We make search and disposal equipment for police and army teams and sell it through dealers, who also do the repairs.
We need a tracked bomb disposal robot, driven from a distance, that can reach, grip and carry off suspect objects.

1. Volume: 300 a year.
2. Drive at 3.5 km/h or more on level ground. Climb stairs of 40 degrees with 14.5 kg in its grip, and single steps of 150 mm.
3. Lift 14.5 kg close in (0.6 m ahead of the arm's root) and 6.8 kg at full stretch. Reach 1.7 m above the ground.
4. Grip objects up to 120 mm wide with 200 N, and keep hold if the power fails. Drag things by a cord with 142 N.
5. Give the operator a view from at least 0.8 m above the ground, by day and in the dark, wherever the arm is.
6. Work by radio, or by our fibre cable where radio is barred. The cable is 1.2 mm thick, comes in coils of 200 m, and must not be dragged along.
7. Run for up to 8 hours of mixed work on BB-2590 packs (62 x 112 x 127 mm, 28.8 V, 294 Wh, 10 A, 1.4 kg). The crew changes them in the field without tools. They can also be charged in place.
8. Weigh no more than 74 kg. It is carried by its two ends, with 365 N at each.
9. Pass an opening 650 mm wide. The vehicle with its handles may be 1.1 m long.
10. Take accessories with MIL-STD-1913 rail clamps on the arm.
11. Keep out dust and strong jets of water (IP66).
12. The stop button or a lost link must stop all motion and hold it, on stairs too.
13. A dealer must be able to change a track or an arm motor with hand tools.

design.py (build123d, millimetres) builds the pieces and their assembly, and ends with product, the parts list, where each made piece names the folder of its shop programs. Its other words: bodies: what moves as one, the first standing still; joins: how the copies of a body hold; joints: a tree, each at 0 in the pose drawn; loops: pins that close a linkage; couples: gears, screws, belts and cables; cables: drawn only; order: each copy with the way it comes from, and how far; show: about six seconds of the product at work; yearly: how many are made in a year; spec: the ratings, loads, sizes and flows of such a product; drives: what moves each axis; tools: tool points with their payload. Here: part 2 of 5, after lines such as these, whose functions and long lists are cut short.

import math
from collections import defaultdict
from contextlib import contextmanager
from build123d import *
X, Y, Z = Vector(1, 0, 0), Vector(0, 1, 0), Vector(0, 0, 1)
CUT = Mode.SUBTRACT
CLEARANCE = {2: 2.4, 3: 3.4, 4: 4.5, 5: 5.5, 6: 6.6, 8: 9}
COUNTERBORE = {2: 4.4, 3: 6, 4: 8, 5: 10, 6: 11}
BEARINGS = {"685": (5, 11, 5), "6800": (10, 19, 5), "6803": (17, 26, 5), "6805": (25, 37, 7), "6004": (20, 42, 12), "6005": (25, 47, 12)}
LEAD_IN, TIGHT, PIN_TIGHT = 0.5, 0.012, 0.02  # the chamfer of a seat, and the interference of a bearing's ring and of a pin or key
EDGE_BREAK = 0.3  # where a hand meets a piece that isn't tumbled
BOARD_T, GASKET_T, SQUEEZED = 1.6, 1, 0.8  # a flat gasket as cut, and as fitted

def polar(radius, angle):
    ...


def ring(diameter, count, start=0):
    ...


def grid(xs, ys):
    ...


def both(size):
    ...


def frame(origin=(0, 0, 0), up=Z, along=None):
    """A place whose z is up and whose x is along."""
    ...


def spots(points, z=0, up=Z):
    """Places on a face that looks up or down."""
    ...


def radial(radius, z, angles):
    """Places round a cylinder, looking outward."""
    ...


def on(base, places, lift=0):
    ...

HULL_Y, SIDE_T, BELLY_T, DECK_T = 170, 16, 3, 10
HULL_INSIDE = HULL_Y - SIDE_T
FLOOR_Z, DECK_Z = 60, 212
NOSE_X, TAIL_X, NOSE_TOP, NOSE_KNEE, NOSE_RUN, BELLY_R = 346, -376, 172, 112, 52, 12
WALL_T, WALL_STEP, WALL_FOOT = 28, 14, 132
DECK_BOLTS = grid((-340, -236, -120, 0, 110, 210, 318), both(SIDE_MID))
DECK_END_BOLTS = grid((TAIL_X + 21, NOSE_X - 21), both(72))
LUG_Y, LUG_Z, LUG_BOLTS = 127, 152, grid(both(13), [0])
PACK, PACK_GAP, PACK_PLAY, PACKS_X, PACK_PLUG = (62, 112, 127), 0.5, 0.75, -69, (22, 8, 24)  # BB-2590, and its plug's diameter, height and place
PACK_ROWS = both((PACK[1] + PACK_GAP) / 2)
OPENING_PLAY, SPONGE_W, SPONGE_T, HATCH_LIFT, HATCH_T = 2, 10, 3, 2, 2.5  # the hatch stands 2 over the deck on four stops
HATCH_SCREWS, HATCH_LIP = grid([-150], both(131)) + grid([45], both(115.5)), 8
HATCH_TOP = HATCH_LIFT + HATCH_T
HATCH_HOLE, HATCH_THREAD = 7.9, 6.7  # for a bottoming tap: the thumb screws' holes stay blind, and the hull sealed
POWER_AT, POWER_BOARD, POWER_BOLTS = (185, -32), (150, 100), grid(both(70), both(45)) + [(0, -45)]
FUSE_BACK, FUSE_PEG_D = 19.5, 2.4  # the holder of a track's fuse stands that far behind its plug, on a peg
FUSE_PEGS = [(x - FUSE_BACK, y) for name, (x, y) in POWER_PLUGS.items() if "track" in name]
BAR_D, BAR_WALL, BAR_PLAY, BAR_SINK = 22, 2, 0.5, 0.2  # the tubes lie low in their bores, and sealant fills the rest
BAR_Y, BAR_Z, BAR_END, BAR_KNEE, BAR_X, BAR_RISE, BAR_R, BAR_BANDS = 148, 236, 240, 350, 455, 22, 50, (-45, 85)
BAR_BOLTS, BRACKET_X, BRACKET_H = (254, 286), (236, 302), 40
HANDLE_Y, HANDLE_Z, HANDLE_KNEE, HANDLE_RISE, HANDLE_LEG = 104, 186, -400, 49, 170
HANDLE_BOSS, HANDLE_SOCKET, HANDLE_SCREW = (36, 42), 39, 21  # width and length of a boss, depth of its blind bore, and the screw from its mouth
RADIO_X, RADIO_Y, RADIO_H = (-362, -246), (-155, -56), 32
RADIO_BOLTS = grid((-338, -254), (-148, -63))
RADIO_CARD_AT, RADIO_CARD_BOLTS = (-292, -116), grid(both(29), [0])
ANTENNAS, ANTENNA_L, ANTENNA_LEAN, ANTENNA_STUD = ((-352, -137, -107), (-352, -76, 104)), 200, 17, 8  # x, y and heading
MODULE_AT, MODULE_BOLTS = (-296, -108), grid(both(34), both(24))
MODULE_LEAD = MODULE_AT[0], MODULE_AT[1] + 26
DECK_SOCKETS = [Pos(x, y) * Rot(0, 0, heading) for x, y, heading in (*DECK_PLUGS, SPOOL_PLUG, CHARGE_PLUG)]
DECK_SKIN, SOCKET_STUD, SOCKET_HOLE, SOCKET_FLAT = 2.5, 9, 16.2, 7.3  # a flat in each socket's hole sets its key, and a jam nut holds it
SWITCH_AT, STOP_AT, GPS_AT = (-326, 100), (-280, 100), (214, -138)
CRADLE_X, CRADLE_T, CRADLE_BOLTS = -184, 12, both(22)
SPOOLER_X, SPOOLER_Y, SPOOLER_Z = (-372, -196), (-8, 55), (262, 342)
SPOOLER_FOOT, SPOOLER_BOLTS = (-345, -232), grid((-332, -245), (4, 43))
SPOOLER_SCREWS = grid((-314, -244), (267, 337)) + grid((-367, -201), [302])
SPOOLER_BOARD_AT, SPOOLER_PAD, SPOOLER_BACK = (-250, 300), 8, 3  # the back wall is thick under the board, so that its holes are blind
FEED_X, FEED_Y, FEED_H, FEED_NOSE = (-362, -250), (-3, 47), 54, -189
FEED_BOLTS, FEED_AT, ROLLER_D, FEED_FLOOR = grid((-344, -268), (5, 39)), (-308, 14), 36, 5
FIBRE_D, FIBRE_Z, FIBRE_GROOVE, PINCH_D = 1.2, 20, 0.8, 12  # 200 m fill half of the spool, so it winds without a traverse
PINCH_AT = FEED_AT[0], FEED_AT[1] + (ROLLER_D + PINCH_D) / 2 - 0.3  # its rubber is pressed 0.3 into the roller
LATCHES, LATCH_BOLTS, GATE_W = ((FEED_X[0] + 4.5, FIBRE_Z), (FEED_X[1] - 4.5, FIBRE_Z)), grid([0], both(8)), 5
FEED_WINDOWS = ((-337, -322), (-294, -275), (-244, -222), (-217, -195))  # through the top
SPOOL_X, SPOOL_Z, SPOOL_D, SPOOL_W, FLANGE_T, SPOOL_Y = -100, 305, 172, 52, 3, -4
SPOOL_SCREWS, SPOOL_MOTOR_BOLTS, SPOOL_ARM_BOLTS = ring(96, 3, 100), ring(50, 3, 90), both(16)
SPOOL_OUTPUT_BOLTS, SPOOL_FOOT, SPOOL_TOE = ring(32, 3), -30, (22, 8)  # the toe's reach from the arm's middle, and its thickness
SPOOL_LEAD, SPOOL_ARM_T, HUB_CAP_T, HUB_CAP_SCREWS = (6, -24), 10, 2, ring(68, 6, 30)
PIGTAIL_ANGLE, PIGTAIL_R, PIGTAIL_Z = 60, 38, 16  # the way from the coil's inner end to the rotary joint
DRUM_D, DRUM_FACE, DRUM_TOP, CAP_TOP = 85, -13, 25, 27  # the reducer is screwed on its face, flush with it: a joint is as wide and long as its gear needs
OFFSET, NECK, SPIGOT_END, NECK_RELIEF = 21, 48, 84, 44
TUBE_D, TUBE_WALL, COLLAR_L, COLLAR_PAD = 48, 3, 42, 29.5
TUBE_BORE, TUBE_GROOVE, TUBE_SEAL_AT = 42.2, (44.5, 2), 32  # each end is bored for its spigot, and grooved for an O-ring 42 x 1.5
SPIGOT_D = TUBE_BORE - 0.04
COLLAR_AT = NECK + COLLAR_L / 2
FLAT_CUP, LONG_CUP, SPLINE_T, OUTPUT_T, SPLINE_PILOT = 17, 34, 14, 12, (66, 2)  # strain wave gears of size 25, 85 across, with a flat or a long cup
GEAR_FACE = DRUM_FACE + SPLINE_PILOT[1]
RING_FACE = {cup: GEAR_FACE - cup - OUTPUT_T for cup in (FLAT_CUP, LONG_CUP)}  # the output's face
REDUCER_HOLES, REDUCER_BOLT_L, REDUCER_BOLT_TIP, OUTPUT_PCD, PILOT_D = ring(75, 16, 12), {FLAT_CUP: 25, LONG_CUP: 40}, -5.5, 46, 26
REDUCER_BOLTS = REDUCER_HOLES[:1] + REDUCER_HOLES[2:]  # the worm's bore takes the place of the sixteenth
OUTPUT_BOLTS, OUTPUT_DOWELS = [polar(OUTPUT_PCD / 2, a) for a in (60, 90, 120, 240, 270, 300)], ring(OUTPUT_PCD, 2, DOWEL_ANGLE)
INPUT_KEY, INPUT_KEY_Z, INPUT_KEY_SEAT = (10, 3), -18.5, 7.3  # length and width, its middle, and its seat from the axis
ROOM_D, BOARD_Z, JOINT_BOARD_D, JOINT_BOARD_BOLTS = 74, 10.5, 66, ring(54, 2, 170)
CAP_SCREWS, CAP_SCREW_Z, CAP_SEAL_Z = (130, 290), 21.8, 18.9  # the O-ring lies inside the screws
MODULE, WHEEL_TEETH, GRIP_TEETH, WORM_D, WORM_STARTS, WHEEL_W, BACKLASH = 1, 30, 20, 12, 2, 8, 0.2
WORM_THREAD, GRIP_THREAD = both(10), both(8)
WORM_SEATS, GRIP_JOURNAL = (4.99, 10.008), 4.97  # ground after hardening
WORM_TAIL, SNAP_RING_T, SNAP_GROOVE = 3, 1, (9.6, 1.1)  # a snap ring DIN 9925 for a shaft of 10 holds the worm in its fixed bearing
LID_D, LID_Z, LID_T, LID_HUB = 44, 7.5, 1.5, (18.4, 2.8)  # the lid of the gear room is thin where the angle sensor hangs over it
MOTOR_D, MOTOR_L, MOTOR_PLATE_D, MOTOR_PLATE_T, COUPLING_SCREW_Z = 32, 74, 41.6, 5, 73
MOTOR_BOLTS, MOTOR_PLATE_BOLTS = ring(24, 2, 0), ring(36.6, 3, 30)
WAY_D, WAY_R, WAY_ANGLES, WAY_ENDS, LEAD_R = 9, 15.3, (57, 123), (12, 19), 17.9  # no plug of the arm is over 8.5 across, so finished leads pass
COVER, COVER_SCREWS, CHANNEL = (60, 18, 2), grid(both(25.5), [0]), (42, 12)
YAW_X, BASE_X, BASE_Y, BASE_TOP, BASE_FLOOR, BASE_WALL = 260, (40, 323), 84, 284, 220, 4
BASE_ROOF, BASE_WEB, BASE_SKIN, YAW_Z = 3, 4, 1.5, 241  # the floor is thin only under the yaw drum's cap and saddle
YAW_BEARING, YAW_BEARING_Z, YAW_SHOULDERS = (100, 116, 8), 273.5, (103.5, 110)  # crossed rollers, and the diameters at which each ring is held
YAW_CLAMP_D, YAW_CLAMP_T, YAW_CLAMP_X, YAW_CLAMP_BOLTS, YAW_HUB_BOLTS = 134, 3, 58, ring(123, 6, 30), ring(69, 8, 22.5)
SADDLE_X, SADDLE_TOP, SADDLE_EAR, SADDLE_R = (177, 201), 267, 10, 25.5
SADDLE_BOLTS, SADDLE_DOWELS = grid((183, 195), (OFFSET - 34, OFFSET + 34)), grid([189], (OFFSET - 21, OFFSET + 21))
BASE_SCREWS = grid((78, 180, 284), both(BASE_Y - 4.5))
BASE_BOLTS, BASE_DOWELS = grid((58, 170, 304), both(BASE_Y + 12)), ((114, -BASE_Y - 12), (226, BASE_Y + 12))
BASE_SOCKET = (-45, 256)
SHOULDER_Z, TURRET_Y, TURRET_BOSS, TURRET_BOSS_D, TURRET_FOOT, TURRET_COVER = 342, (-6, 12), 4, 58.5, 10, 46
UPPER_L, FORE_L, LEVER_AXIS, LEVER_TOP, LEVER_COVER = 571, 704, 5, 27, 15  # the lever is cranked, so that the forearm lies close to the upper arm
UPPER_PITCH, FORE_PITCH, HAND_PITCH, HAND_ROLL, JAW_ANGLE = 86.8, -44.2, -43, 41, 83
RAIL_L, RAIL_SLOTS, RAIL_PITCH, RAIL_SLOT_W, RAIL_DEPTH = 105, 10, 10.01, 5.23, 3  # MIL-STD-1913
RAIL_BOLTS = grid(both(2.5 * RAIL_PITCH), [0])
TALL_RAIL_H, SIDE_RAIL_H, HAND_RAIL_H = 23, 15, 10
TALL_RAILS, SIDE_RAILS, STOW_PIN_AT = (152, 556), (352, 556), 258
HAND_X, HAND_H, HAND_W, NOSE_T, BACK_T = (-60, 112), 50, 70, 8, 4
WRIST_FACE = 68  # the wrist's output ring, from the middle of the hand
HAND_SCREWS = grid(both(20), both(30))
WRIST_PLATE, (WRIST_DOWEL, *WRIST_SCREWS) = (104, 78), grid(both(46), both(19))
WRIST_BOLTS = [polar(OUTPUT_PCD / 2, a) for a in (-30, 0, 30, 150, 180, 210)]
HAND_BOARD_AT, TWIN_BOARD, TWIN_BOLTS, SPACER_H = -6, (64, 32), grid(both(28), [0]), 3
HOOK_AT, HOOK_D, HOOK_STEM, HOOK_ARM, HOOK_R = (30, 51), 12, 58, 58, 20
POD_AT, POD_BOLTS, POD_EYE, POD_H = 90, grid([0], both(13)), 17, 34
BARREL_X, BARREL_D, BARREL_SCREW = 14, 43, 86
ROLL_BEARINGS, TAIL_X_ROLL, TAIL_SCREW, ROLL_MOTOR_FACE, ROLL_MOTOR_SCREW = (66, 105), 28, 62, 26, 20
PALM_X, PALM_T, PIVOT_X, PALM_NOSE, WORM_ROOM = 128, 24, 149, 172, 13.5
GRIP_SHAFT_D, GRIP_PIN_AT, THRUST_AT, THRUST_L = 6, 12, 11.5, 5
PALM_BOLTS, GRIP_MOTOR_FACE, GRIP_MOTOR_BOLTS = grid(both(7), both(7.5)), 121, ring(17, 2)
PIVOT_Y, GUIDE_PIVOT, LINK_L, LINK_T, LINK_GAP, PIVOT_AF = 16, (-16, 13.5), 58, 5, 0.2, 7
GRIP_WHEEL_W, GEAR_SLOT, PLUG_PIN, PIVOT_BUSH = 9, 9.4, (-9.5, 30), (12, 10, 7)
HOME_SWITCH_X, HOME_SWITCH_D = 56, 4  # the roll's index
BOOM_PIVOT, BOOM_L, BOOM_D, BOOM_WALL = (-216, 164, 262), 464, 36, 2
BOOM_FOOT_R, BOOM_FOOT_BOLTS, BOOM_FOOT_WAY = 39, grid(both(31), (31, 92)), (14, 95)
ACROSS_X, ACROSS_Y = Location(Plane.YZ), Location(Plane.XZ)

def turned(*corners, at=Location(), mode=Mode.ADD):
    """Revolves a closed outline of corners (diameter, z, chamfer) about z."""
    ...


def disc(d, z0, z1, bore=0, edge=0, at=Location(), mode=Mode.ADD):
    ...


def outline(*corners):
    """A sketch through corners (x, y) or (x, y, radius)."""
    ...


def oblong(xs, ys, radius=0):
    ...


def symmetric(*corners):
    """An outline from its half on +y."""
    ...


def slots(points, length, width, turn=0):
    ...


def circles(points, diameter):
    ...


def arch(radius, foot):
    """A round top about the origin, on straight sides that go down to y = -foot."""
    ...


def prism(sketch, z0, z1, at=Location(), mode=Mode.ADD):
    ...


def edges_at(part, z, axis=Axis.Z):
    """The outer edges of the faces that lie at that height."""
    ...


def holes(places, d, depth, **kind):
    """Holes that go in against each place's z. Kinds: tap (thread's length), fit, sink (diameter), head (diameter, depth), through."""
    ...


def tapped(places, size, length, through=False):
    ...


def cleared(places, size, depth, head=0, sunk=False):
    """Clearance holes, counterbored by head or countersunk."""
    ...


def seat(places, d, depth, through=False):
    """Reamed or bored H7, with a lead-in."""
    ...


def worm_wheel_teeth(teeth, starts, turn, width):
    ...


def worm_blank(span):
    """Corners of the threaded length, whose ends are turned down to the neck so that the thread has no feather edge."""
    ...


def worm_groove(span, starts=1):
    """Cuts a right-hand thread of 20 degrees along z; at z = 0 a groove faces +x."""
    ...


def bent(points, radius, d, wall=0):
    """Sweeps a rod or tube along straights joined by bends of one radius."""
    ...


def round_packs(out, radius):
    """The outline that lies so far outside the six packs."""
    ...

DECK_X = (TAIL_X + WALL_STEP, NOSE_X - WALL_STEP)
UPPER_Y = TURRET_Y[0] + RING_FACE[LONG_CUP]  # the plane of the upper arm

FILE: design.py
DECK_UNDERSCREWS = SPOOLER_BOLTS + [(CRADLE_X, UPPER_Y + y) for y in CRADLE_BOLTS] + [(BOOM_PIVOT[0] + x, BOOM_PIVOT[1] - z) for x, z in BOOM_FOOT_BOLTS]
DECK_CABLE_WAYS = ((-288, 24), (-300, -72), (BOOM_PIVOT[0] + BOOM_FOOT_WAY[0], BOOM_PIVOT[1] - BOOM_FOOT_WAY[1]))


def make_deck_gasket():
    with BuildPart() as gasket:
        prism(oblong(DECK_X, both(HULL_Y), 4), 0, GASKET_T)
        prism(oblong((TAIL_X + WALL_T, NOSE_X - WALL_T), both(HULL_INSIDE), 4), 0, GASKET_T, mode=CUT)
        cleared(spots(DECK_BOLTS, GASKET_T), 5, GASKET_T)
        cleared(spots(DECK_END_BOLTS, GASKET_T), 4, GASKET_T)
    return gasket.part


def flatted(d, flat):
    """A circle with a flat on -x."""
    with BuildSketch() as sketch:
        Circle(d / 2)
        add(oblong((-d, -flat), both(d)), mode=CUT)
    return sketch.sketch


def make_deck():
    strip = OPENING_PLAY + SPONGE_W + PACK_ROWS[1] + PACK[1] / 2, HULL_INSIDE - 0.5  # thin, for the sockets
    pockets = (((50, 316), both(84)), ((-346, -260), (116, 152)), ((-244, -178), (-152, -106)), ((-230, -178), (-2, 56)), ((-346, -200), (-54, -10)), ((54, 240), (108, 152)),
               ((54, 196), (-152, -108)), ((-346, -204), (-138, -84)), ((-318, -260), (36, 84)), ((200, 316), (108, 138)), ((232, 316), (-138, -108)),
               *(((-138, 30), (s * strip[0], s * strip[1])) for s in both(1)))
    with BuildPart() as deck:
        prism(oblong(DECK_X, both(HULL_Y), 4), -DECK_T, 0)
        chamfer(edges_at(deck, 0), EDGE_BREAK)
        prism(round_packs(OPENING_PLAY, 8), -DECK_T, 0, mode=CUT)
        for xs, ys in pockets:
            prism(oblong(xs, ys, 12), -DECK_T, -DECK_SKIN, mode=CUT)
        for socket in DECK_SOCKETS:
            prism(flatted(SOCKET_HOLE, SOCKET_FLAT), -DECK_SKIN, 0, socket, CUT)
        holes(spots(HATCH_SCREWS), 5, HATCH_HOLE, tap=HATCH_THREAD)
        cleared(spots(DECK_BOLTS), 5, DECK_T)
        cleared(spots(DECK_END_BOLTS), 4, DECK_T, sunk=True)
        cleared(spots(DECK_UNDERSCREWS, -DECK_T, -Z), 5, DECK_T, sunk=True)
        holes(spots(DECK_CABLE_WAYS), 12, DECK_T, through=True)
        seat(spots(BASE_DOWELS), 8 - PIN_TIGHT, DECK_T, through=True)
        for points, size in ((BASE_BOLTS, 8), (grid(BAR_BOLTS, both(BAR_Y)), 6), (RADIO_BOLTS, 4), ([SWITCH_AT, STOP_AT, GPS_AT], 16)):
            tapped(spots(points), size, DECK_T, through=True)
    return deck.part


def make_tow_lug():
    with BuildPart() as lug:
        prism(oblong(both(20), both(10), 4), 0, 5)
        prism(outline((-10, 5), (10, 5), (10, 26, 9.5), (-10, 26, 9.5)), -4, 4, ACROSS_X)
        holes([frame((4, 0, 16), X)], 10, 8, through=True)
        cleared(spots(LUG_BOLTS, 5), 6, 5)
    return lug.part


BAR_SIDE = [(BAR_END, 0), (BAR_KNEE, 0), (BAR_X, BAR_RISE)]
BAR_PATH = [(x, -BAR_Y, z) for x, z in BAR_SIDE] + [(x, BAR_Y, z) for x, z in BAR_SIDE[::-1]]


def make_front_bar():
    with BuildPart() as bar:
        bent(BAR_PATH, BAR_R, BAR_D, BAR_WALL)
        cleared(spots(grid(BAR_BOLTS, both(BAR_Y)), BAR_D / 2), 6, BAR_D)
    return bar.part


def make_bar_bracket():
    with BuildPart() as bracket:
        prism(outline((-15, 0), (15, 0), (15, BRACKET_H, 5), (-15, BRACKET_H, 5)), *BRACKET_X, ACROSS_X)
        holes([frame((BRACKET_X[1], 0, BAR_Z + BAR_SINK - DECK_Z), X)], BAR_D + BAR_PLAY, BRACKET_X[1] - BRACKET_X[0], through=True)
        cleared(spots(grid(BAR_BOLTS, [0]), BRACKET_H), 6, BRACKET_H)
    return bracket.part


HANDLE_SIDE = [(TAIL_X + HANDLE_SOCKET - 1, 0), (HANDLE_KNEE, 0), (HANDLE_KNEE - polar(HANDLE_LEG, HANDLE_RISE)[0], polar(HANDLE_LEG, HANDLE_RISE)[1])]
HANDLE_PATH = [(x, -HANDLE_Y, z) for x, z in HANDLE_SIDE] + [(x, HANDLE_Y, z) for x, z in HANDLE_SIDE[::-1]]


def make_rear_handle():
    with BuildPart() as handle:
        bent(HANDLE_PATH, BAR_R, BAR_D, BAR_WALL)
        cleared(spots(grid([TAIL_X + HANDLE_SCREW], both(HANDLE_Y)), BAR_D / 2), 4, BAR_D)
    return handle.part


def radio_room(depth):
    prism(oblong((RADIO_X[0] + 4, RADIO_X[1] - 4), (RADIO_Y[0] + 13, RADIO_Y[1] - 13), 7), 0, depth, mode=CUT)
    prism(oblong((-328, -264), (RADIO_Y[0] + 4, RADIO_Y[1] - 4), 7), 0, depth, mode=CUT)


def make_radio_housing():
    with BuildPart() as housing:
        prism(oblong(RADIO_X, RADIO_Y, 6), 0, RADIO_H)
        chamfer(edges_at(housing, RADIO_H), 2)
        radio_room(RADIO_H - ANTENNA_STUD)
        prism(oblong((-340, RADIO_X[1] - 4), (RADIO_Y[0] + 13, RADIO_Y[1] - 13), 7), 0, RADIO_H - 6, mode=CUT)
        cleared(spots(RADIO_BOLTS, RADIO_H), 4, RADIO_H, head=10)
        tapped(spots([a[:2] for a in ANTENNAS], RADIO_H), 8, ANTENNA_STUD, through=True)
        tapped(on(Pos(*MODULE_AT), spots(MODULE_BOLTS, RADIO_H)), 3, 6, through=True)
        cleared(on(Pos(*RADIO_CARD_AT), spots(RADIO_CARD_BOLTS, RADIO_H)), 3, 6, sunk=True)
        holes([Pos(*MODULE_LEAD, RADIO_H)], 8, 6, through=True)
    return housing.part


def make_radio_gasket():
    with BuildPart() as gasket:
        prism(oblong(RADIO_X, RADIO_Y, 6), 0, GASKET_T)
        radio_room(GASKET_T)
        cleared(spots(RADIO_BOLTS, GASKET_T), 4, GASKET_T)
    return gasket.part


def make_arm_cradle():
    """The upper arm rests here when it is folded back; x runs across the deck."""
    rest = SHOULDER_Z - OFFSET - DECK_Z
    with BuildPart() as cradle:
        prism(outline((-35, 0), (35, 0), (32, rest, 2), (-32, rest, 2)), -CRADLE_T / 2, CRADLE_T / 2)
        prism(circles([(0, rest)], TUBE_D + 2), -CRADLE_T / 2, CRADLE_T / 2, mode=CUT)
        tapped([frame((y, 0, 0), -Y) for y in CRADLE_BOLTS], 5, 12)
    return cradle.part


# ---------------------------------------------------------------- fibre spooler: drawn in x and z, with the third axis toward -y

SPOOLER_INSIDE = SPOOLER_Z[0] + 9, SPOOLER_Z[1] - 10
SPOOLER_ROOM = oblong((SPOOLER_X[0] + 9, SPOOLER_X[1] - 9), SPOOLER_INSIDE, 11)


def spooler_outline():
    (x0, x1), (z0, z1) = SPOOLER_X, SPOOLER_Z
    return [(x1 - 10, z0), (x1, z0 + 10), (x1, z1 - 6), (x1 - 6, z1), (x0 + 8, z1), (x0, z1 - 8), (x0, z0 + 10), (x0 + 10, z0)]


def make_spooler_case():
    (z0, z1), near, far = SPOOLER_Z, -SPOOLER_Y[0], -SPOOLER_Y[1]
    with BuildPart() as case:
        prism(outline(*spooler_outline(), (SPOOLER_FOOT[0], z0, 9), (SPOOLER_FOOT[0], DECK_Z), (SPOOLER_FOOT[1], DECK_Z), (SPOOLER_FOOT[1], z0, 9)), far, near)
        prism(SPOOLER_ROOM, far + SPOOLER_PAD, near, mode=CUT)
        prism(oblong((SPOOLER_X[0] + 9, SPOOLER_BOARD_AT[0] - 34), SPOOLER_INSIDE, 11), far + SPOOLER_BACK, near, mode=CUT)
        for xs in ((SPOOLER_FOOT[0] + 19, DECK_CABLE_WAYS[0][0] - 9), (DECK_CABLE_WAYS[0][0] + 9, SPOOLER_FOOT[1] - 19)):
            prism(oblong(xs, (DECK_Z + 5, z0 + 4), 7), far, near - 5, mode=CUT)
        tapped(spots(SPOOLER_SCREWS, near), 3, 6)
        tapped(on(Pos(*SPOOLER_BOARD_AT), spots(TWIN_BOLTS, far + SPOOLER_PAD)), 3, 4.5)
        tapped([frame((x, DECK_Z, -y), -Y) for x, y in SPOOLER_BOLTS], 5, 12)
        holes([frame((DECK_CABLE_WAYS[0][0], DECK_Z, -DECK_CABLE_WAYS[0][1]), -Y)], 12, SPOOLER_INSIDE[0] - DECK_Z, through=True)
        tapped([frame((x, z1, -y), Y) for x, y in FEED_BOLTS], 4, 6.5)
        holes([frame((FEED_AT[0], z1, -FEED_AT[1]), Y)], 24, z1 - SPOOLER_INSIDE[1], through=True)
    return case.part


def make_spooler_gasket():
    with BuildPart() as gasket:
        prism(outline(*spooler_outline()), 0, GASKET_T)
        prism(SPOOLER_ROOM, 0, GASKET_T, mode=CUT)
        cleared(spots(SPOOLER_SCREWS, GASKET_T), 3, GASKET_T)
    return gasket.part


def make_spooler_cover():
    with BuildPart() as cover:
        prism(outline(*spooler_outline()), 0, 3)
        cleared(spots(SPOOLER_SCREWS, 3), 3, 3)
    return cover.part


FEED_EYES = [frame((x, FIBRE_Z, -FEED_AT[1] - ROLLER_D / 2), way, Z) for x, way in zip(FEED_X, (-X, X))]


def make_feed_frame():
    """Guards the roller that pays the fibre out, which is laid in from the side, through a gate in each post; y = 0 stands on the case."""
    (x0, x1), near, far = FEED_X, -FEED_Y[0], -FEED_Y[1]
    with BuildPart() as feed:
        prism(outline((x0, 0), (x1, 0), (x1, FEED_H - 9, 5), (FEED_NOSE, FEED_H - 9), (FEED_NOSE, FEED_H - 4), (x1, FEED_H), (x0, FEED_H)), far, near)
        prism(oblong((x0 + 9, x1 - 9), (FEED_FLOOR, FEED_H - 6), 5.5), far, near, mode=CUT)
        cleared([frame((x, FEED_H, -y), Y) for x, y in FEED_BOLTS], 4, FEED_H, head=FEED_H - FEED_FLOOR)
        holes([frame((FEED_AT[0], 0, -FEED_AT[1]), -Y)], 8, FEED_FLOOR, through=True)
        holes(on(frame((FEED_AT[0], FEED_H, -FEED_AT[1]), Y), spots(GRIP_MOTOR_BOLTS)), COUNTERBORE[2], FEED_H - 2.5, flat=True)
        cleared(on(frame((FEED_AT[0], 0, -FEED_AT[1]), -Y), spots(GRIP_MOTOR_BOLTS)), 2, 2.5)
        tapped([frame((PINCH_AT[0], 0, -PINCH_AT[1]), -Y)], 4, FEED_FLOOR, through=True)
        holes(FEED_EYES, 8, 9, through=True, sink=9)
        for xs in ((x0, x0 + 9), (x1 - 9, x1)):
            prism(oblong(xs, (FIBRE_Z - GATE_W / 2, FIBRE_Z + GATE_W / 2)), FEED_EYES[0].position.Z, near, mode=CUT)
        for xs in FEED_WINDOWS:
            prism(oblong(xs, (FEED_Y[0] + 6, FEED_Y[1] - 6), 4.5), FEED_H - 11, FEED_H, frame(up=Y), CUT)
        for latch in LATCHES:
            tapped(on(Pos(*latch), spots(LATCH_BOLTS, near)), 4, 8)
    return feed.part


def make_feed_latch():
    """Shuts a gate: with its screws eased, it swings off the upper one."""
    lower, upper = LATCH_BOLTS
    with BuildPart() as latch:
        prism(slots([(0, 0)], 27, 9, 90), 0, 2)
        prism(slots([(upper[0] + 3, upper[1])], 6 + CLEARANCE[4] + 0.3, CLEARANCE[4] + 0.3), 0, 2, mode=CUT)
        cleared([Pos(*lower, 2)], 4, 2)
    return latch.part


ROLLER_Z = FEED_FLOOR + 2.5


def make_feed_roller():
    """The fibre stands 0.4 proud of its groove, and the pinch roller presses it in."""
    (low, high), root = [FIBRE_Z - ROLLER_Z + z for z in both(1)], ROLLER_D - 2 * FIBRE_GROOVE
    with BuildPart() as roller:
        turned((4, 0), (17, 0), (17, 7), (ROLLER_D, 7, 1), (ROLLER_D, low), (root, low), (root, high), (ROLLER_D, high), (ROLLER_D, 28, 1), (4, 28))
        tapped(radial(8.5, 3.5, [0]), 3, 7.2, through=True)
    return roller.part


def make_spool_arm():
    """Carries the spool's motor, and stands on the battery hatch."""
    foot, face, (reach, toe) = DECK_Z + HATCH_TOP - SPOOL_Z, SPOOL_ARM_T - 6, SPOOL_TOE
    with BuildPart() as arm:
        with BuildSketch(Plane.XY.offset(-6)):
            Circle(40)
            Polygon((-56, foot), (-4, foot), (-4, foot + toe), (4, -30), (-30, -10), (-56, foot + toe), align=None)
        extrude(amount=SPOOL_ARM_T)
        fillet(arm.edges().filter_by(Axis.Z).filter_by(lambda e: e.center().Y > foot + toe + 1 and abs(e.center().Y) > 1), 7)
        prism(oblong((-56, -4), (foot, foot + toe)), face, reach)
        cleared(spots(SPOOL_MOTOR_BOLTS, face), 4, SPOOL_ARM_T, head=4)
        holes([Pos(*SPOOL_LEAD, face)], 12, SPOOL_ARM_T, through=True)
        tapped(spots(HUB_CAP_SCREWS, face), 3, 7.5)
        cleared([frame((SPOOL_FOOT + x, foot, reach - 7), -Y) for x in SPOOL_ARM_BOLTS], 5, toe)
    return arm.part


def spool_flange(bore, sunk=False):
    disc(SPOOL_D, 0, FLANGE_T, bore)
    cleared(spots(SPOOL_SCREWS, FLANGE_T), 3, FLANGE_T, sunk=sunk)


def make_spool_flange():
    with BuildPart() as flange:
        spool_flange(70, sunk=True)  # its screws are sunk, to pass the arm
        holes(spots([polar(60, 35), polar(70, -5)], FLANGE_T), 8, FLANGE_T, through=True)
    return flange.part


def make_spool_drive_flange():
    with BuildPart() as flange:
        spool_flange(10)
        cleared(spots(SPOOL_OUTPUT_BOLTS, FLANGE_T), 4, FLANGE_T)
        holes([Pos(*polar(PIGTAIL_R, PIGTAIL_ANGLE), FLANGE_T)], 10, FLANGE_T, through=True)
    return flange.part


CORE_L = SPOOL_W - 2 * FLANGE_T


def make_hub_cap():
    """Covers the spool motor's screws."""
    with BuildPart() as cap:
        disc(78, 0, HUB_CAP_T)
        holes([Pos(*SPOOL_LEAD, HUB_CAP_T)], 12, HUB_CAP_T, through=True)
        cleared(spots(HUB_CAP_SCREWS, HUB_CAP_T), 3, HUB_CAP_T, sunk=True)
    return cap.part


def make_spool_core():
    with BuildPart() as core:
        disc(104, 0, CORE_L, 88, 0.5)
        tapped(spots(SPOOL_SCREWS, CORE_L) + spots(SPOOL_SCREWS, 0, -Z), 3, 8)
        holes(radial(52, PIGTAIL_Z, [PIGTAIL_ANGLE]), 10, 9, through=True)
    return core.part


# ---------------------------------------------------------------- arm joint, four times the same

NECK_AXIS = frame((0, OFFSET, 0), X, Y)  # z runs along the tube, y toward the cap
COLLAR_SCREWS = (0, 90, 180, 270)


def drum_outside(stock=0):
    turned((0, DRUM_FACE - stock), (DRUM_D, DRUM_FACE - stock), (DRUM_D, DRUM_TOP + stock), (0, DRUM_TOP + stock))
    turned((0, 0), (39, 0), (TUBE_D - 0.4 + 0.18 * stock, NECK + stock), (SPIGOT_D + 2 * stock, NECK + stock), (SPIGOT_D + 2 * stock, SPIGOT_END + stock, 1), (0, SPIGOT_END + stock), at=NECK_AXIS)
    prism(oblong((-DRUM_D, NECK_RELIEF), both(DRUM_D)), -TUBE_D, DRUM_FACE - stock, mode=CUT)


def make_joint_drum():
    with BuildPart() as drum:
        drum_outside()
        holes([frame((0, 0, DRUM_FACE), -Z)], *SPLINE_PILOT, fit=True)
        seat([frame((0, 0, GEAR_FACE), -Z)], 26 - TIGHT, 5)
        seat([Pos(0, 0, DRUM_TOP)], ROOM_D, DRUM_TOP - BOARD_Z)
        disc(ROOM_D - 2, BOARD_Z - 1, BOARD_Z, mode=CUT)
        prism(circles(ring(54, 4, 170), 8), BOARD_Z - 1, BOARD_Z)
        turned((0, GEAR_FACE + 5), (23, GEAR_FACE + 5), (23, GEAR_FACE + 6), (40, GEAR_FACE + 6), (40, BOARD_Z), (0, BOARD_Z), mode=CUT)
        end = NECK_AXIS * Pos(0, 0, SPIGOT_END)
        seat([end], 19, 5)
        holes([end * Pos(0, 0, -5)], 16, SPIGOT_END + 9, flat=True)
        holes([NECK_AXIS * Pos(0, 0, -14)], 11 - TIGHT, 5.6, fit=True)
        seat([Pos(0, 0, BOARD_Z - 1)], LID_D, BOARD_Z - 1 - LID_Z)
        for angle, bottom in zip(WAY_ANGLES, WAY_ENDS):
            holes([end * Pos(*polar(WAY_R, angle))], WAY_D, SPIGOT_END - bottom, flat=True)
        tapped(on(end, spots(MOTOR_PLATE_BOLTS)), 2, 6)
        tapped(on(NECK_AXIS, radial(SPIGOT_D / 2, COLLAR_AT, COLLAR_SCREWS)), 5, 9.5)
        tapped(spots(REDUCER_BOLTS, DRUM_FACE, -Z), 4, 8.6)
        tapped(spots(JOINT_BOARD_BOLTS, BOARD_Z), 3, 5.5)
        tapped(radial(DRUM_D / 2, CAP_SCREW_Z, CAP_SCREWS), 3, 5.7, through=True)
    return drum.part


def make_drum_cap():
    spigot, low, high = ROOM_D - 0.08, CAP_SEAL_Z - 1, CAP_SEAL_Z + 1
    with BuildPart() as cap:
        turned((68, 17), (spigot, 17, 0.3), (spigot, low), (71.6, low), (71.6, high), (spigot, high), (spigot, DRUM_TOP), (DRUM_D, DRUM_TOP), (DRUM_D, CAP_TOP, 1.5),
               (0, CAP_TOP), (0, CAP_TOP - 2.5), (68, CAP_TOP - 2.5))
    return cap.part


def make_input_shaft(cup=FLAT_CUP):
    """Hollow, for the cable tube"""
    (bore, _, width), collar = BEARINGS["6803"], GEAR_FACE - 1.5
    tight, slip, end = bore + TIGHT, bore - 0.02, GEAR_FACE - cup - width
    with BuildPart() as shaft:
        turned((13, end), (slip, end, 0.5), (slip, collar), (20, collar), (20, GEAR_FACE), (tight, GEAR_FACE), (tight, GEAR_FACE + width), (16.04, GEAR_FACE + width),
               (16.04, WHEEL_W / 2, 0.5), (13, WHEEL_W / 2))
        prism(slots([(0, INPUT_KEY_Z)], INPUT_KEY[0], INPUT_KEY[1] - PIN_TIGHT, 90), INPUT_KEY_SEAT, 9, ACROSS_X, CUT)
    return shaft.part


def make_long_input_shaft():
    return make_input_shaft(LONG_CUP)


def make_worm_wheel():
    """Its throat wraps the worm: 230 MPa on the flanks at the shoulder's peak"""
    hub = GEAR_FACE + BEARINGS["6803"][2]
    with BuildPart() as wheel:
        worm_wheel_teeth(WHEEL_TEETH, WORM_STARTS, 90, WHEEL_W)
        disc(20, hub, -WHEEL_W / 2)
        turned((0, hub), (17, hub), (16, hub + 0.5), (16, WHEEL_W / 2), (0, WHEEL_W / 2), mode=CUT)
    return wheel.part

def make_worm():
    """Two starts, sliding at 4 m/s at most; without power the motor's brake holds the arm through it"""
    nose, tail = WORM_SEATS
    end, (groove, width) = SPIGOT_END + WORM_TAIL, SNAP_GROOVE
    near, far = (SPIGOT_END + SNAP_RING_T / 2 + side for side in both(width / 2))
    with BuildPart() as worm:
        turned((0, -19), (nose, -19, 0.4), (nose, -14), (6.8, -14), (6.8, -13.5), (9, -13.5), *worm_blank(WORM_THREAD), (9, 16), (15, 16),
               (15, SPIGOT_END - 6), (12.5, SPIGOT_END - 6), (12.5, SPIGOT_END - 5), (tail, SPIGOT_END - 5),
               (tail, near), (groove, near), (groove, far), (tail, far), (tail, end, 0.5), (0, end))
        worm_groove(WORM_THREAD, WORM_STARTS)
        seat([Pos(0, 0, end)], 5, 21)
        tapped(radial(7.5, COUPLING_SCREW_Z, [0]), 3, 5.6, through=True)
    return worm.part


def make_gear_lid():
    """Keeps the grease in the gear room and off the board; its seal runs on the cable tube"""
    hub, height = LID_HUB
    with BuildPart() as lid:
        turned((16, 0, 0.3), (LID_D + 0.05, 0, 0.3), (LID_D + 0.05, LID_T), (hub, LID_T), (hub, height), (16, height, 0.3))
    return lid.part


def make_motor_plate():
    """The leads are laid into its two open notches"""
    with BuildPart() as plate:
        turned((15, 0), (MOTOR_PLATE_D, 0, 0.5), (MOTOR_PLATE_D, MOTOR_PLATE_T, 0.5), (15, MOTOR_PLATE_T, 0.5))
        for angle in WAY_ANGLES:
            prism(slots([(WAY_R + WAY_D / 2, 0)], 2 * WAY_D, WAY_D), 0, MOTOR_PLATE_T, Rot(0, 0, angle), CUT)
        cleared(spots(MOTOR_PLATE_BOLTS, MOTOR_PLATE_T), 2, MOTOR_PLATE_T)
        cleared(spots(MOTOR_BOLTS, 0, -Z), 3, MOTOR_PLATE_T, sunk=True)
    return plate.part


def make_cable_tube(cup=FLAT_CUP):
    """Turns with the output, shields the cables and carries the encoder's magnet"""
    foot, flange, top = RING_FACE[cup] + 3, RING_FACE[cup] + 6.6, BOARD_Z - 0.1
    with BuildPart() as tube:
        turned((10, foot, 0.5), (PILOT_D - 0.02, foot), (PILOT_D - 0.02, flange, 0.4), (11.95, flange), (11.95, top, 0.3), (10, top, 0.4))
    return tube.part


def make_long_cable_tube():
    return make_cable_tube(LONG_CUP)


def make_joint_board():
    with BuildPart() as board:
        disc(JOINT_BOARD_D, 0, BOARD_T, 14)
        holes(spots(JOINT_BOARD_BOLTS, BOARD_T), 3.2, BOARD_T)
    return board.part


def make_twin_driver_board():
    with BuildPart() as board:
        prism(oblong(both(TWIN_BOARD[0] / 2), both(TWIN_BOARD[1] / 2)), 0, BOARD_T)
        holes(spots(TWIN_BOLTS, BOARD_T), 3.2, BOARD_T)
    return board.part


def make_power_board():
    with BuildPart() as board:
        prism(oblong(both(POWER_BOARD[0] / 2), both(POWER_BOARD[1] / 2)), 0, BOARD_T)
        holes(spots(POWER_BOLTS, BOARD_T), 3.2, BOARD_T)
        holes(spots(FUSE_PEGS, BOARD_T), FUSE_PEG_D, BOARD_T)
    return board.part


# ---------------------------------------------------------------- arm

TURRET_Z = YAW_Z - RING_FACE[FLAT_CUP]


def make_base_floor():
    with BuildPart() as floor:
        prism(oblong(BASE_X, both(BASE_Y + 22), 12), DECK_Z, BASE_FLOOR)
        prism(oblong((BASE_X[0] + 12, BASE_X[1] - 14), both(BASE_Y - 14), 11), DECK_Z + BASE_WEB, BASE_FLOOR, mode=CUT)
        prism(circles([(YAW_X, 0)], DRUM_D + 2), DECK_Z + BASE_SKIN, BASE_FLOOR, mode=CUT)
        prism(oblong((SADDLE_X[0] - 4, SADDLE_X[1] + 4), (OFFSET - 20, OFFSET + 20), 11), DECK_Z + BASE_SKIN, BASE_FLOOR, mode=CUT)
        cleared(spots(BASE_BOLTS, BASE_FLOOR), 8, BASE_FLOOR - DECK_Z)
        holes(spots(BASE_DOWELS, BASE_FLOOR), 8.05, BASE_FLOOR - DECK_Z, fit=True, through=True)
        cleared(spots(BASE_SCREWS, DECK_Z, -Z), 5, BASE_FLOOR - DECK_Z, sunk=True)
    return floor.part


def make_base_housing():
    """The turret runs in a large bearing in its roof, and the yaw joint hangs under it, by its neck."""
    inner, rib = BASE_Y - BASE_WALL, BASE_Y - 9.5
    rear, front, (_, outside, width) = BASE_X[0] + BASE_WALL, BASE_X[1] - BASE_WALL, YAW_BEARING
    with BuildPart() as housing:
        prism(oblong(BASE_X, both(BASE_Y), 13), BASE_FLOOR, BASE_TOP)
        fillet(edges_at(housing, BASE_TOP), 3)
        for x, y in BASE_SCREWS:
            s = math.copysign(1, y)
            prism(outline((x - 14, y + 4 * s), (x - 1.5, y + 7 * s, 4), (x + 1.5, y + 7 * s, 4), (x + 14, y + 4 * s)), BASE_FLOOR, BASE_TOP - 4)
        wall = [corner for x, y in BASE_SCREWS if y > 0 for corner in ((x - 16, inner, 12), (x - 5, rib, 8), (x + 5, rib, 8), (x + 16, inner, 12))]
        prism(symmetric((rear, inner, 11), *wall, (front, inner, 11)), BASE_FLOOR, SADDLE_TOP, mode=CUT)
        prism(oblong((rear, SADDLE_X[0]), both(rib - 1), 11), SADDLE_TOP, BASE_TOP - BASE_ROOF, mode=CUT)
        prism(oblong((SADDLE_X[1], front), both(rib - 1), 11), SADDLE_TOP, YAW_BEARING_Z, mode=CUT)
        holes([frame((YAW_X, 0, YAW_BEARING_Z), -Z)], outside + 0.03, width - 0.05, sink=outside + 1)
        holes([Pos(YAW_X, 0, BASE_TOP)], YAW_SHOULDERS[1], BASE_TOP - YAW_BEARING_Z - width + 0.05, through=True)
        tapped(on(Pos(YAW_X, 0), spots(YAW_CLAMP_BOLTS, YAW_BEARING_Z, -Z)), 3, 7.8)
        tapped(spots(SADDLE_BOLTS, SADDLE_TOP, -Z), 5, 11)
        holes(spots(SADDLE_DOWELS, SADDLE_TOP, -Z), 5.02, 8, fit=True)
        tapped(spots(BASE_SCREWS, BASE_FLOOR, -Z), 5, 13.5)
        prism(flatted(SOCKET_HOLE, SOCKET_FLAT), -BASE_WALL, 0, frame((BASE_X[0], *BASE_SOCKET), -X), CUT)
    return housing.part


YAW_RING_T = 1.2  # the spiral ring under the bearing


def make_yaw_hub():
    """Carries the arm's tilting moment from the turret's foot to the bearing, and lies flush in the roof; z = 0 is the yaw joint's output"""
    (bore, _, width), (shoulder, roof_hole) = YAW_BEARING, YAW_SHOULDERS
    low, roof, seat_d, groove, inside = YAW_BEARING_Z - TURRET_Z, BASE_TOP - TURRET_Z, bore + 0.02, bore - 2.4, DRUM_D + 1.5
    with BuildPart() as hub:
        turned((TURRET_BOSS_D + 0.1, TURRET_BOSS, 0.5), (76, TURRET_BOSS), (76, roof, EDGE_BREAK), (roof_hole - 0.6, roof, EDGE_BREAK), (roof_hole - 0.6, low + width + 0.5),
               (shoulder, low + width + 0.5), (shoulder, low + width), (seat_d, low + width), (seat_d, low), (groove, low), (groove, low - YAW_RING_T - 0.1), (seat_d, low - YAW_RING_T - 0.1),
               (seat_d, low - 4.5, 0.5), (inside, low - 4.5, 0.5), (inside, -1), (TURRET_BOSS_D + 0.1, -1))
        cleared(spots(YAW_HUB_BOLTS, -1, -Z), 4, TURRET_BOSS + 1, sunk=True)
    return hub.part


def make_yaw_clamp_ring():
    """Clamps the bearing's outer ring into the roof"""
    with BuildPart() as clamp:
        disc(YAW_CLAMP_D, 0, YAW_CLAMP_T, YAW_SHOULDERS[1])
        prism(oblong(both(YAW_CLAMP_X), both(YAW_CLAMP_D)), 0, YAW_CLAMP_T, mode=Mode.INTERSECT)
        cleared(spots(YAW_CLAMP_BOLTS, YAW_CLAMP_T), 3, YAW_CLAMP_T)
    return clamp.part


SADDLE_SCREWS = (0, 180)


def make_yaw_saddle():
    """Bonded and screwed on the yaw drum's neck like a tube, and dowelled to the roof: it takes the yaw's torque. z runs along the neck, y up"""
    (back, front), top = SADDLE_X, SADDLE_TOP - YAW_Z
    with BuildPart() as saddle:
        with BuildSketch(Plane.XY.offset(back)) as section:
            add(Rot(0, 0, 180) * arch(SADDLE_R, top))
            add(oblong(both(40), (top - SADDLE_EAR, top)))
            fillet(section.vertices().filter_by(lambda v: abs(v.Y - top + SADDLE_EAR) < 0.01 and abs(v.X) < 30), 2)
        extrude(amount=front - back)
        holes([Pos(0, 0, front)], SPIGOT_D + 0.2, front - back, sink=SPIGOT_D + 1.2, through=True)
        cleared([frame((y - OFFSET, top, x), Y) for x, y in SADDLE_BOLTS], 5, SADDLE_EAR)
        seat([frame((y - OFFSET, top, x), Y) for x, y in SADDLE_DOWELS], 5 - PIN_TIGHT, 7)
        cleared(radial(SADDLE_R, YAW_X - COLLAR_AT, SADDLE_SCREWS), 5, 5)
    return saddle.part


def pilot(at, dowels=True):
    """The spigot that centres a lever in a joint's output ring, and the pins' holes that clock it. Beside pins it has more play, so that it doesn't fight them."""
    d = PILOT_D - (0.1 if dowels else 0.05)
    turned((0, 0), (d, 0), (d, -2.5), (0, -2.5), at=at)
    if dowels:
        seat(on(at, spots(OUTPUT_DOWELS, 0, -Z)), 5 - PIN_TIGHT, 7)


SHOULDER_FACE = frame((0, TURRET_Y[0], SHOULDER_Z - TURRET_Z), Y, Z)  # on the turret, looking away from the drum
TURRET_T = TURRET_Y[1] - TURRET_Y[0]
TURRET_BACK = frame((0, TURRET_Y[1], TURRET_COVER), Y, Z)


def make_turret():
    with BuildPart() as turret:
        disc(TURRET_BOSS_D, 0, TURRET_BOSS)
        disc(76, TURRET_BOSS, TURRET_FOOT)
        with BuildSketch(SHOULDER_FACE) as upright:
            Circle(37)
            Rectangle(SHOULDER_Z - TURRET_Z - TURRET_BOSS - 1, 40, align=(Align.MAX, Align.CENTER))
            add(oblong((TURRET_Z - SHOULDER_Z + TURRET_BOSS + 1, TURRET_Z - SHOULDER_Z + TURRET_FOOT), both(30)))
            fillet(upright.vertices().filter_by(lambda v: v.X < -1 and abs(abs(v.Y) - 20) < 0.01), 5.5)
        extrude(amount=TURRET_T)
        pilot(Location())
        pilot(SHOULDER_FACE)
        prism(slots([(0, 0)], *CHANNEL), 3 - TURRET_T, 0, TURRET_BACK, CUT)
        holes([frame((0, 0, -2.5), -Z)], WAY_D, 33, flat=True)
        tapped(spots(YAW_HUB_BOLTS, TURRET_BOSS, -Z), 4, TURRET_FOOT - TURRET_BOSS, through=True)
        holes([SHOULDER_FACE * Pos(0, 0, 3)], 10, 5.5, through=True)
        cleared(spots(OUTPUT_BOLTS, TURRET_FOOT), 5, TURRET_FOOT, sunk=True)
        cleared(on(SHOULDER_FACE, spots(OUTPUT_BOLTS, TURRET_T)), 5, TURRET_T, head=5.5)
        tapped(on(TURRET_BACK, spots(COVER_SCREWS)), 3, 4.8)
    return turret.part


def make_channel_cover():
    with BuildPart() as cover:
        prism(slots([(0, 0)], *COVER[:2]), 0, COVER[2])
        cleared(spots(COVER_SCREWS, COVER[2]), 3, COVER[2], sunk=True)
    return cover.part


def make_elbow_lever():
    axis = frame((0, 0, LEVER_AXIS), X, Y)
    with BuildPart() as lever:
        side = [(-17, 13, 12.5), (20, 13, 25), (38, 23, 12), (NECK, 23)]
        prism(symmetric(*side), 0, LEVER_TOP)
        disc(80, 0, 10)
        prism(symmetric(polar(40, 55), (40, 23, 7), (NECK, 23)), 0, 10)
        prism(oblong((NECK_RELIEF, NECK), both(23)), 2 * LEVER_AXIS - LEVER_TOP, 0)
        disc(70, NECK_RELIEF, NECK, TUBE_D - 0.4, at=axis, mode=CUT)
        turned((0, NECK), (SPIGOT_D, NECK), (SPIGOT_D, SPIGOT_END, 1), (0, SPIGOT_END), at=axis)
        pilot(Location())
        prism(slots([(LEVER_COVER, 0)], COVER[0] + 0.5, COVER[1] + 0.5), LEVER_TOP - COVER[2], LEVER_TOP, mode=CUT)
        prism(slots([(LEVER_COVER, 0)], *CHANNEL), LEVER_AXIS, LEVER_TOP, mode=CUT)
        holes([Pos(0, 0, LEVER_AXIS)], 10, LEVER_AXIS + 2.5, through=True)
        holes([axis * Pos(0, 0, SPIGOT_END)], 16, SPIGOT_END - NECK, flat=True)
        holes([axis * Pos(0, 3, NECK)], WAY_D, NECK - 28, flat=True)
        cleared(spots(OUTPUT_BOLTS, 10), 5, 10, head=5.5)
        tapped(on(Pos(LEVER_COVER, 0), spots(COVER_SCREWS, LEVER_TOP - COVER[2])), 3, 4.8)
        tapped(on(axis, radial(SPIGOT_D / 2, COLLAR_AT, COLLAR_SCREWS)), 5, 8.9)
    return lever.part


def collar(tube, length, pad, screws, size):
    """A ring round a tube's end, with a flat pad under each screw."""
    with BuildSketch(Plane.XY.offset(-length / 2 + 5)) as padded:
        Circle(tube / 2 + 3)
        with PolarLocations(0, len(screws)):
            Rectangle(pad, 3 * size + 1, align=(Align.MIN, Align.CENTER))
        fillet(padded.vertices().filter_by(lambda v: math.hypot(v.X, v.Y) < tube / 2 + 3.01 and min(abs(v.X), abs(v.Y)) > 1), 4.5)
    extrude(padded.sketch, amount=length - 10)
    disc(tube + 6, -length / 2, length / 2)
    holes([Pos(0, 0, length / 2)], tube + 0.3, length, sink=tube + 1.3, through=True)
    cleared(radial(pad, 0, screws), size, pad - tube / 2 + 0.5)


def make_arm_collar():
    with BuildPart() as piece:
        collar(TUBE_D, COLLAR_L, COLLAR_PAD, COLLAR_SCREWS, 5)
    return piece.part


def arm_tube(length):
    """It slides off its spigots when the collars' screws are out, and the motors then lie open."""
    (groove, width), bore, bored = TUBE_GROOVE, TUBE_D - 2 * TUBE_WALL, SPIGOT_END + 0.5
    near, far = (NECK + TUBE_SEAL_AT + z for z in both(width / 2))
    end = [(bore, bored), (TUBE_BORE, bored), (TUBE_BORE, far), (groove, far), (groove, near), (TUBE_BORE, near), (TUBE_BORE, NECK, 0.5), (TUBE_D, NECK)]
    turned(*end, *[(d, length - z, *edge) for d, z, *edge in end[::-1]])
    for z in (COLLAR_AT, length - COLLAR_AT):
        cleared(radial(TUBE_D / 2, z, COLLAR_SCREWS), 5, TUBE_WALL + 0.5)


def make_upper_tube():
    with BuildPart() as tube:
        arm_tube(UPPER_L)
    return tube.part


def make_forearm_tube():
    """Its x is the top of the forearm, its y the right side."""
    with BuildPart() as tube:
        arm_tube(FORE_L)
        for angle, middles in ((0, TALL_RAILS), (90, SIDE_RAILS)):
            tapped([p for z in middles for x, _ in RAIL_BOLTS for p in radial(TUBE_D / 2, z + x, [angle])], 3, TUBE_WALL + 0.5, through=True)
        tapped(radial(TUBE_D / 2, STOW_PIN_AT, [90]), 3, TUBE_WALL + 0.5, through=True)
    return tube.part


def saddle(half_width):
    """Corners of a foot that sits on an arm tube, whose top is at y = 0."""
    r = TUBE_D / 2
    return [(x, math.sqrt(r * r - x * x) - r) for x in (half_width * (k / 5 - 1) for k in range(11))]


def rail_section(height, on_tube=True):
    """MIL-STD-1913: 21.2 wide over the dovetail."""
    flank = [(7.8, height - 6), (10.6, height - 3.2), (10.6, height - 2.7), (7.9, height)]
    if on_tube:
        return saddle(11) + [(11, 2), (7.8, 5), *flank] + [(-x, y) for x, y in flank[::-1]] + [(-7.8, 5), (-11, 2)]
    return [(-7.8, 0), (7.8, 0), *flank] + [(-x, y) for x, y in flank[::-1]]


def rail(height, on_tube, head):
    prism(outline(*rail_section(height, on_tube)), -RAIL_L / 2, RAIL_L / 2, ACROSS_X)
    with BuildSketch(Plane.XY.offset(height - RAIL_DEPTH)) as cuts:
        with GridLocations(RAIL_PITCH, 0, RAIL_SLOTS, 1):
            Rectangle(RAIL_SLOT_W, 24)
    extrude(cuts.sketch, amount=RAIL_DEPTH, mode=CUT)
    cleared(spots(RAIL_BOLTS, height), 3 if on_tube else 4, height + 1, head=head)


def make_tall_rail():
    with BuildPart() as piece:
        rail(TALL_RAIL_H, True, TALL_RAIL_H - 9)
    return piece.part


def make_side_rail():
    with BuildPart() as piece:
        rail(SIDE_RAIL_H, True, SIDE_RAIL_H - 9)
    return piece.part


def make_hand_rail():
    with BuildPart() as piece:
        rail(HAND_RAIL_H, False, 5.5)
    return piece.part


def make_stow_pad():
    with BuildPart() as pad:
        prism(oblong(both(12), (-5, 4)), -13, 13, ACROSS_X)
        disc(TUBE_D, -13, 13, at=frame((0, 0, -TUBE_D / 2), X), mode=CUT)
        cleared([Pos(0, 0, 4)], 3, 5)
    return pad.part


def make_stow_pin():
    with BuildPart() as pin:
        turned((CLEARANCE[3], 0), (13, 0), (13, 7), (18, 7, 0.5), (18, 16, 1.5), (8, 16), (8, 9), (CLEARANCE[3], 9))
    return pin.part


# ---------------------------------------------------------------- hand

FORE_Y = UPPER_Y + RING_FACE[LONG_CUP] - LEVER_AXIS
HAND_Y = FORE_Y - RING_FACE[FLAT_CUP] + WRIST_FACE
HAND_RAIL_ON = frame((0, WRIST_PLATE[1] / 2, (WRIST_FACE + HAND_W / 2) / 2 - 4), Y)
HOOK_ON = frame((-WRIST_PLATE[0] / 2, *HOOK_AT), -X, Y)
HOOK_SCREW = frame((7 - WRIST_PLATE[0] / 2, HOOK_AT[0], HAND_W / 2), -Z)
HAND_CABLE_WAY = (35, 0)


def make_wrist_plate():
    (length, height), inner = WRIST_PLATE, HAND_W / 2
    with BuildPart() as plate:
        prism(oblong(both(length / 2), both(height / 2), 5), inner, WRIST_FACE)
        chamfer(edges_at(plate, WRIST_FACE), 3)
        prism(oblong(both(42), both(19), 9), inner, WRIST_FACE - 4.5, mode=CUT)
        pilot(frame((0, 0, WRIST_FACE), -Z), dowels=False)
        holes([Pos(0, 0, WRIST_FACE + 2.5)], 10, 7, through=True)
        cleared(spots(WRIST_BOLTS, WRIST_FACE - 4.5, -Z), 5, 4.5)
        cleared(spots(WRIST_SCREWS, WRIST_FACE), 4, WRIST_FACE - inner, head=15)
        seat(spots([WRIST_DOWEL], inner, -Z), 4 - PIN_TIGHT, 9)
        tapped(on(HAND_RAIL_ON, spots(RAIL_BOLTS)), 4, 9)
        holes([HOOK_ON], HOOK_D + 0.1, 14)
        tapped([HOOK_SCREW], 3, HOOK_AT[1] - inner - 5.5, through=True)
    return plate.part


HOOK_PATH = [(0, 0, -13), (0, 0, HOOK_STEM - 13), (HOOK_ARM, 0, HOOK_STEM - 13 - 8)]


def make_cord_hook():
    with BuildPart() as hook:
        bent(HOOK_PATH, HOOK_R, HOOK_D)
    return hook.part


def hand_section():
    """The extruded section of the hand: two saddles hold the barrel, and four bosses take the screws."""
    up, across = HAND_H / 2, HAND_W / 2
    with BuildSketch() as section:
        add(oblong(both(up), both(across), 3))
        quarter = [(15.5, 31, 2), (15.5, 25.5, 3), (22, 25.5, 2), (22, 12, 1.5), (19, 9)]
        half = quarter + [(x, -y, *r) for x, y, *r in quarter[::-1]]
        add(outline(*half, *[(-x, -y, *r) for x, y, *r in half]), mode=CUT)
        Circle(BARREL_D / 2 + 0.15, mode=CUT)
    return section.sketch


def pod_places():
    return [frame((POD_AT, s * HAND_H / 2, 0), Y * s) for s in both(1)]


def pod_cable_ways():
    return [frame((POD_AT - 15, s * HAND_H / 2, 13), Y * s) for s in both(1)]


def make_hand_housing():
    with BuildPart() as housing:
        prism(hand_section(), *HAND_X, ACROSS_X)
        for x, way in zip(HAND_X, both(1)):
            tapped([frame((x, y, z), X * way) for y, z in HAND_SCREWS], 3, 7)
        tapped(spots(WRIST_SCREWS, HAND_W / 2), 4, 9.5, through=True)
        holes(spots([WRIST_DOWEL], HAND_W / 2), 4.05, 9.5, fit=True, through=True)
        tapped(on(Pos(HAND_BOARD_AT, 0), spots(TWIN_BOLTS, HAND_W / 2)), 3, 4, through=True)
        holes(spots([HAND_CABLE_WAY], HAND_W / 2), 12, 4, through=True)
        for pod in pod_places():
            tapped(on(pod, spots(POD_BOLTS)), 3, 4.5, through=True)
            cleared([pod * Pos(BARREL_SCREW - POD_AT, 0)], 3, 3.6, sunk=True)
        holes(pod_cable_ways(), 5, 6, through=True)
    return housing.part


def hand_lid(thickness):
    prism(oblong(both(HAND_H / 2), both(HAND_W / 2), 3), 0, thickness)
    cleared(spots(HAND_SCREWS, thickness), 3, thickness)


def lid_gasket(height, width, bolts):
    x, y = bolts[-1]
    prism(oblong(both(height / 2), both(width / 2), 3), 0, GASKET_T)
    for window in (oblong(both(height / 2 - 3), both(y - 5), 2), oblong(both(x - 5), both(width / 2 - 3), 2)):
        prism(window, 0, GASKET_T, mode=CUT)
    cleared(spots(bolts, GASKET_T), 3, GASKET_T)


def make_hand_gasket():
    with BuildPart() as gasket:
        lid_gasket(HAND_H, HAND_W, HAND_SCREWS)
    return gasket.part


def make_hand_back():
    with BuildPart() as back:
        hand_lid(BACK_T)
    return back.part


def make_hand_nose():
    with BuildPart() as nose:
        hand_lid(NOSE_T)
        seat([Pos(0, 0, NOSE_T)], 38, 4)
        holes([Pos(0, 0, NOSE_T - 4)], 33, NOSE_T - 4, through=True)
    return nose.part


def make_camera_pod():
    with BuildPart() as pod:
        prism(outline((-22, 0), (26, 0), (26, POD_H - 5, 2), (8, POD_H, 2), (-14, POD_H, 2), (-22, POD_H - 10, 2)), -18, 18, ACROSS_Y)
        holes([frame((26, 0, POD_EYE - 1), X)], 19, 44, flat=True)
        cleared(spots(POD_BOLTS, POD_H), 3, POD_H, head=12)
        prism(slots([(-15, 0)], 32, 8, 90), 0, 12, mode=CUT)
    return pod.part


def make_roll_barrel():
    """Turned about z, which is the hand's x"""
    (rear, front), bore = ROLL_BEARINGS, BEARINGS["6805"][1] - TIGHT
    with BuildPart() as barrel:
        turned((bore, BARREL_X, 0.5), (BARREL_D, BARREL_X, 0.5), (BARREL_D, HAND_X[1], 0.5), (bore, HAND_X[1], 0.5), (bore, front), (31, front), (31, rear + 7), (bore, rear + 7))
        tapped(radial(BARREL_D / 2, BARREL_SCREW, (0, 180)), 3, 6.2, through=True)
        cleared(radial(BARREL_D / 2, ROLL_MOTOR_SCREW, (90, 270)), 3, 3.2)
        holes(radial(BARREL_D / 2, TAIL_SCREW, [HAND_ROLL - 90]), 5, 3.3, through=True)
        holes(radial(BARREL_D / 2, HAND_CABLE_WAY[0] + 4, [90]), WAY_D, 3.8, through=True)
        holes(radial(BARREL_D / 2, HOME_SWITCH_X, [90]), HOME_SWITCH_D + 0.1, 3.3, through=True)
    return barrel.part


def make_roll_spindle():
    """The grip's motor lies inside it"""
    d = BEARINGS["6805"][0] + TIGHT
    with BuildPart() as spindle:
        turned((22.2, 58), (d, 58, 0.4), (d, HAND_X[1]), (29, HAND_X[1], 0.5), (29, GRIP_MOTOR_FACE), (36, GRIP_MOTOR_FACE, 0.5), (36, PALM_X, 0.5), (8, PALM_X),
               (8, GRIP_MOTOR_FACE), (22.2, GRIP_MOTOR_FACE))
        cleared(spots(GRIP_MOTOR_BOLTS, PALM_X), 2, PALM_X - GRIP_MOTOR_FACE, head=3)
        tapped(spots(PALM_BOLTS, PALM_X), 3, PALM_X - GRIP_MOTOR_FACE, through=True)
        cleared(radial(12.5, TAIL_SCREW, [0]), 3, 1.6)
    return spindle.part


def make_spindle_tail():
    """Couples the spindle to the roll motor and carries the slip ring"""
    with BuildPart() as tail:
        turned((10, TAIL_X_ROLL, 0.5), (17, TAIL_X_ROLL, 0.5), (17, 48), (33, 48, 0.5), (33, ROLL_BEARINGS[0] - 1), (28.6, ROLL_BEARINGS[0] - 1), (28.6, ROLL_BEARINGS[0]),
               (25.06, ROLL_BEARINGS[0]), (25.06, 52), (10, 52))
        prism(oblong((0, 6.4), both(1.5)), TAIL_X_ROLL, 52, mode=CUT)
        tapped(radial(16.5, TAIL_SCREW, [0]), 3, 4.2, through=True)
        holes(spots([(0, 10.5)], 48, -Z), 3, 4, through=True)
        holes(radial(16.5, HOME_SWITCH_X, [180]), 3.1, 2.1)
    return tail.part


def palm_outline():
    return symmetric((PALM_X - PIVOT_X, 35, 2), (-9, 35, 4), (10, 27, 6), (PALM_NOSE - PIVOT_X, 12, 3))


def make_palm_plug():
    """Shuts the slot through which a wheel goes in: the grease stays in, and the soil out"""
    with BuildPart() as plug:
        prism(oblong(both(WORM_ROOM - 0.15), both(GEAR_SLOT / 2 - 0.15), 3.3), -36, -PIVOT_Y - 3, ACROSS_Y)
        prism(palm_outline(), -PALM_T, PALM_T, mode=Mode.INTERSECT)
        disc(GRIP_TEETH * MODULE + 3.6, -PALM_T, PALM_T, at=Pos(0, PIVOT_Y), mode=CUT)
        holes([Pos(*PLUG_PIN, GEAR_SLOT / 2)], 2.2, GEAR_SLOT, through=True)
    return plug.part


def make_palm():
    """x = 0 is the line of the two pivots."""
    half, back, nose = PALM_T / 2, PALM_X - PIVOT_X, PALM_NOSE - PIVOT_X
    with BuildPart() as palm:
        prism(palm_outline(), -half, half)
        prism(oblong(both(WORM_ROOM), both(GEAR_SLOT / 2), 3.3), -36, 36, ACROSS_Y, CUT)
        holes(spots(grid([PLUG_PIN[0]], both(PLUG_PIN[1])), half), 2, PALM_T, through=True)
        holes([frame((back, 0, 0), -X)], 15.2, THRUST_AT + THRUST_L - back, flat=True)
        holes([frame((THRUST_AT + THRUST_L, 0, 0), -X)], 8, nose - THRUST_AT - THRUST_L, fit=True, through=True)
        seat(spots(grid([0], both(PIVOT_Y)), half), PIVOT_BUSH[0], PALM_T, through=True)
        holes(spots(grid([GUIDE_PIVOT[0]], both(PIVOT_Y + GUIDE_PIVOT[1])), half), 4.05, PALM_T, fit=True, through=True)
        cleared([frame((nose, y, z), X) for y, z in PALM_BOLTS], 3, nose - back, head=4)
    return palm.part


GRIP_WORM_HUB, GRIP_PIN_Z = (PALM_X + 1.1 - PIVOT_X, -12.5), GRIP_MOTOR_FACE + GRIP_PIN_AT - PIVOT_X
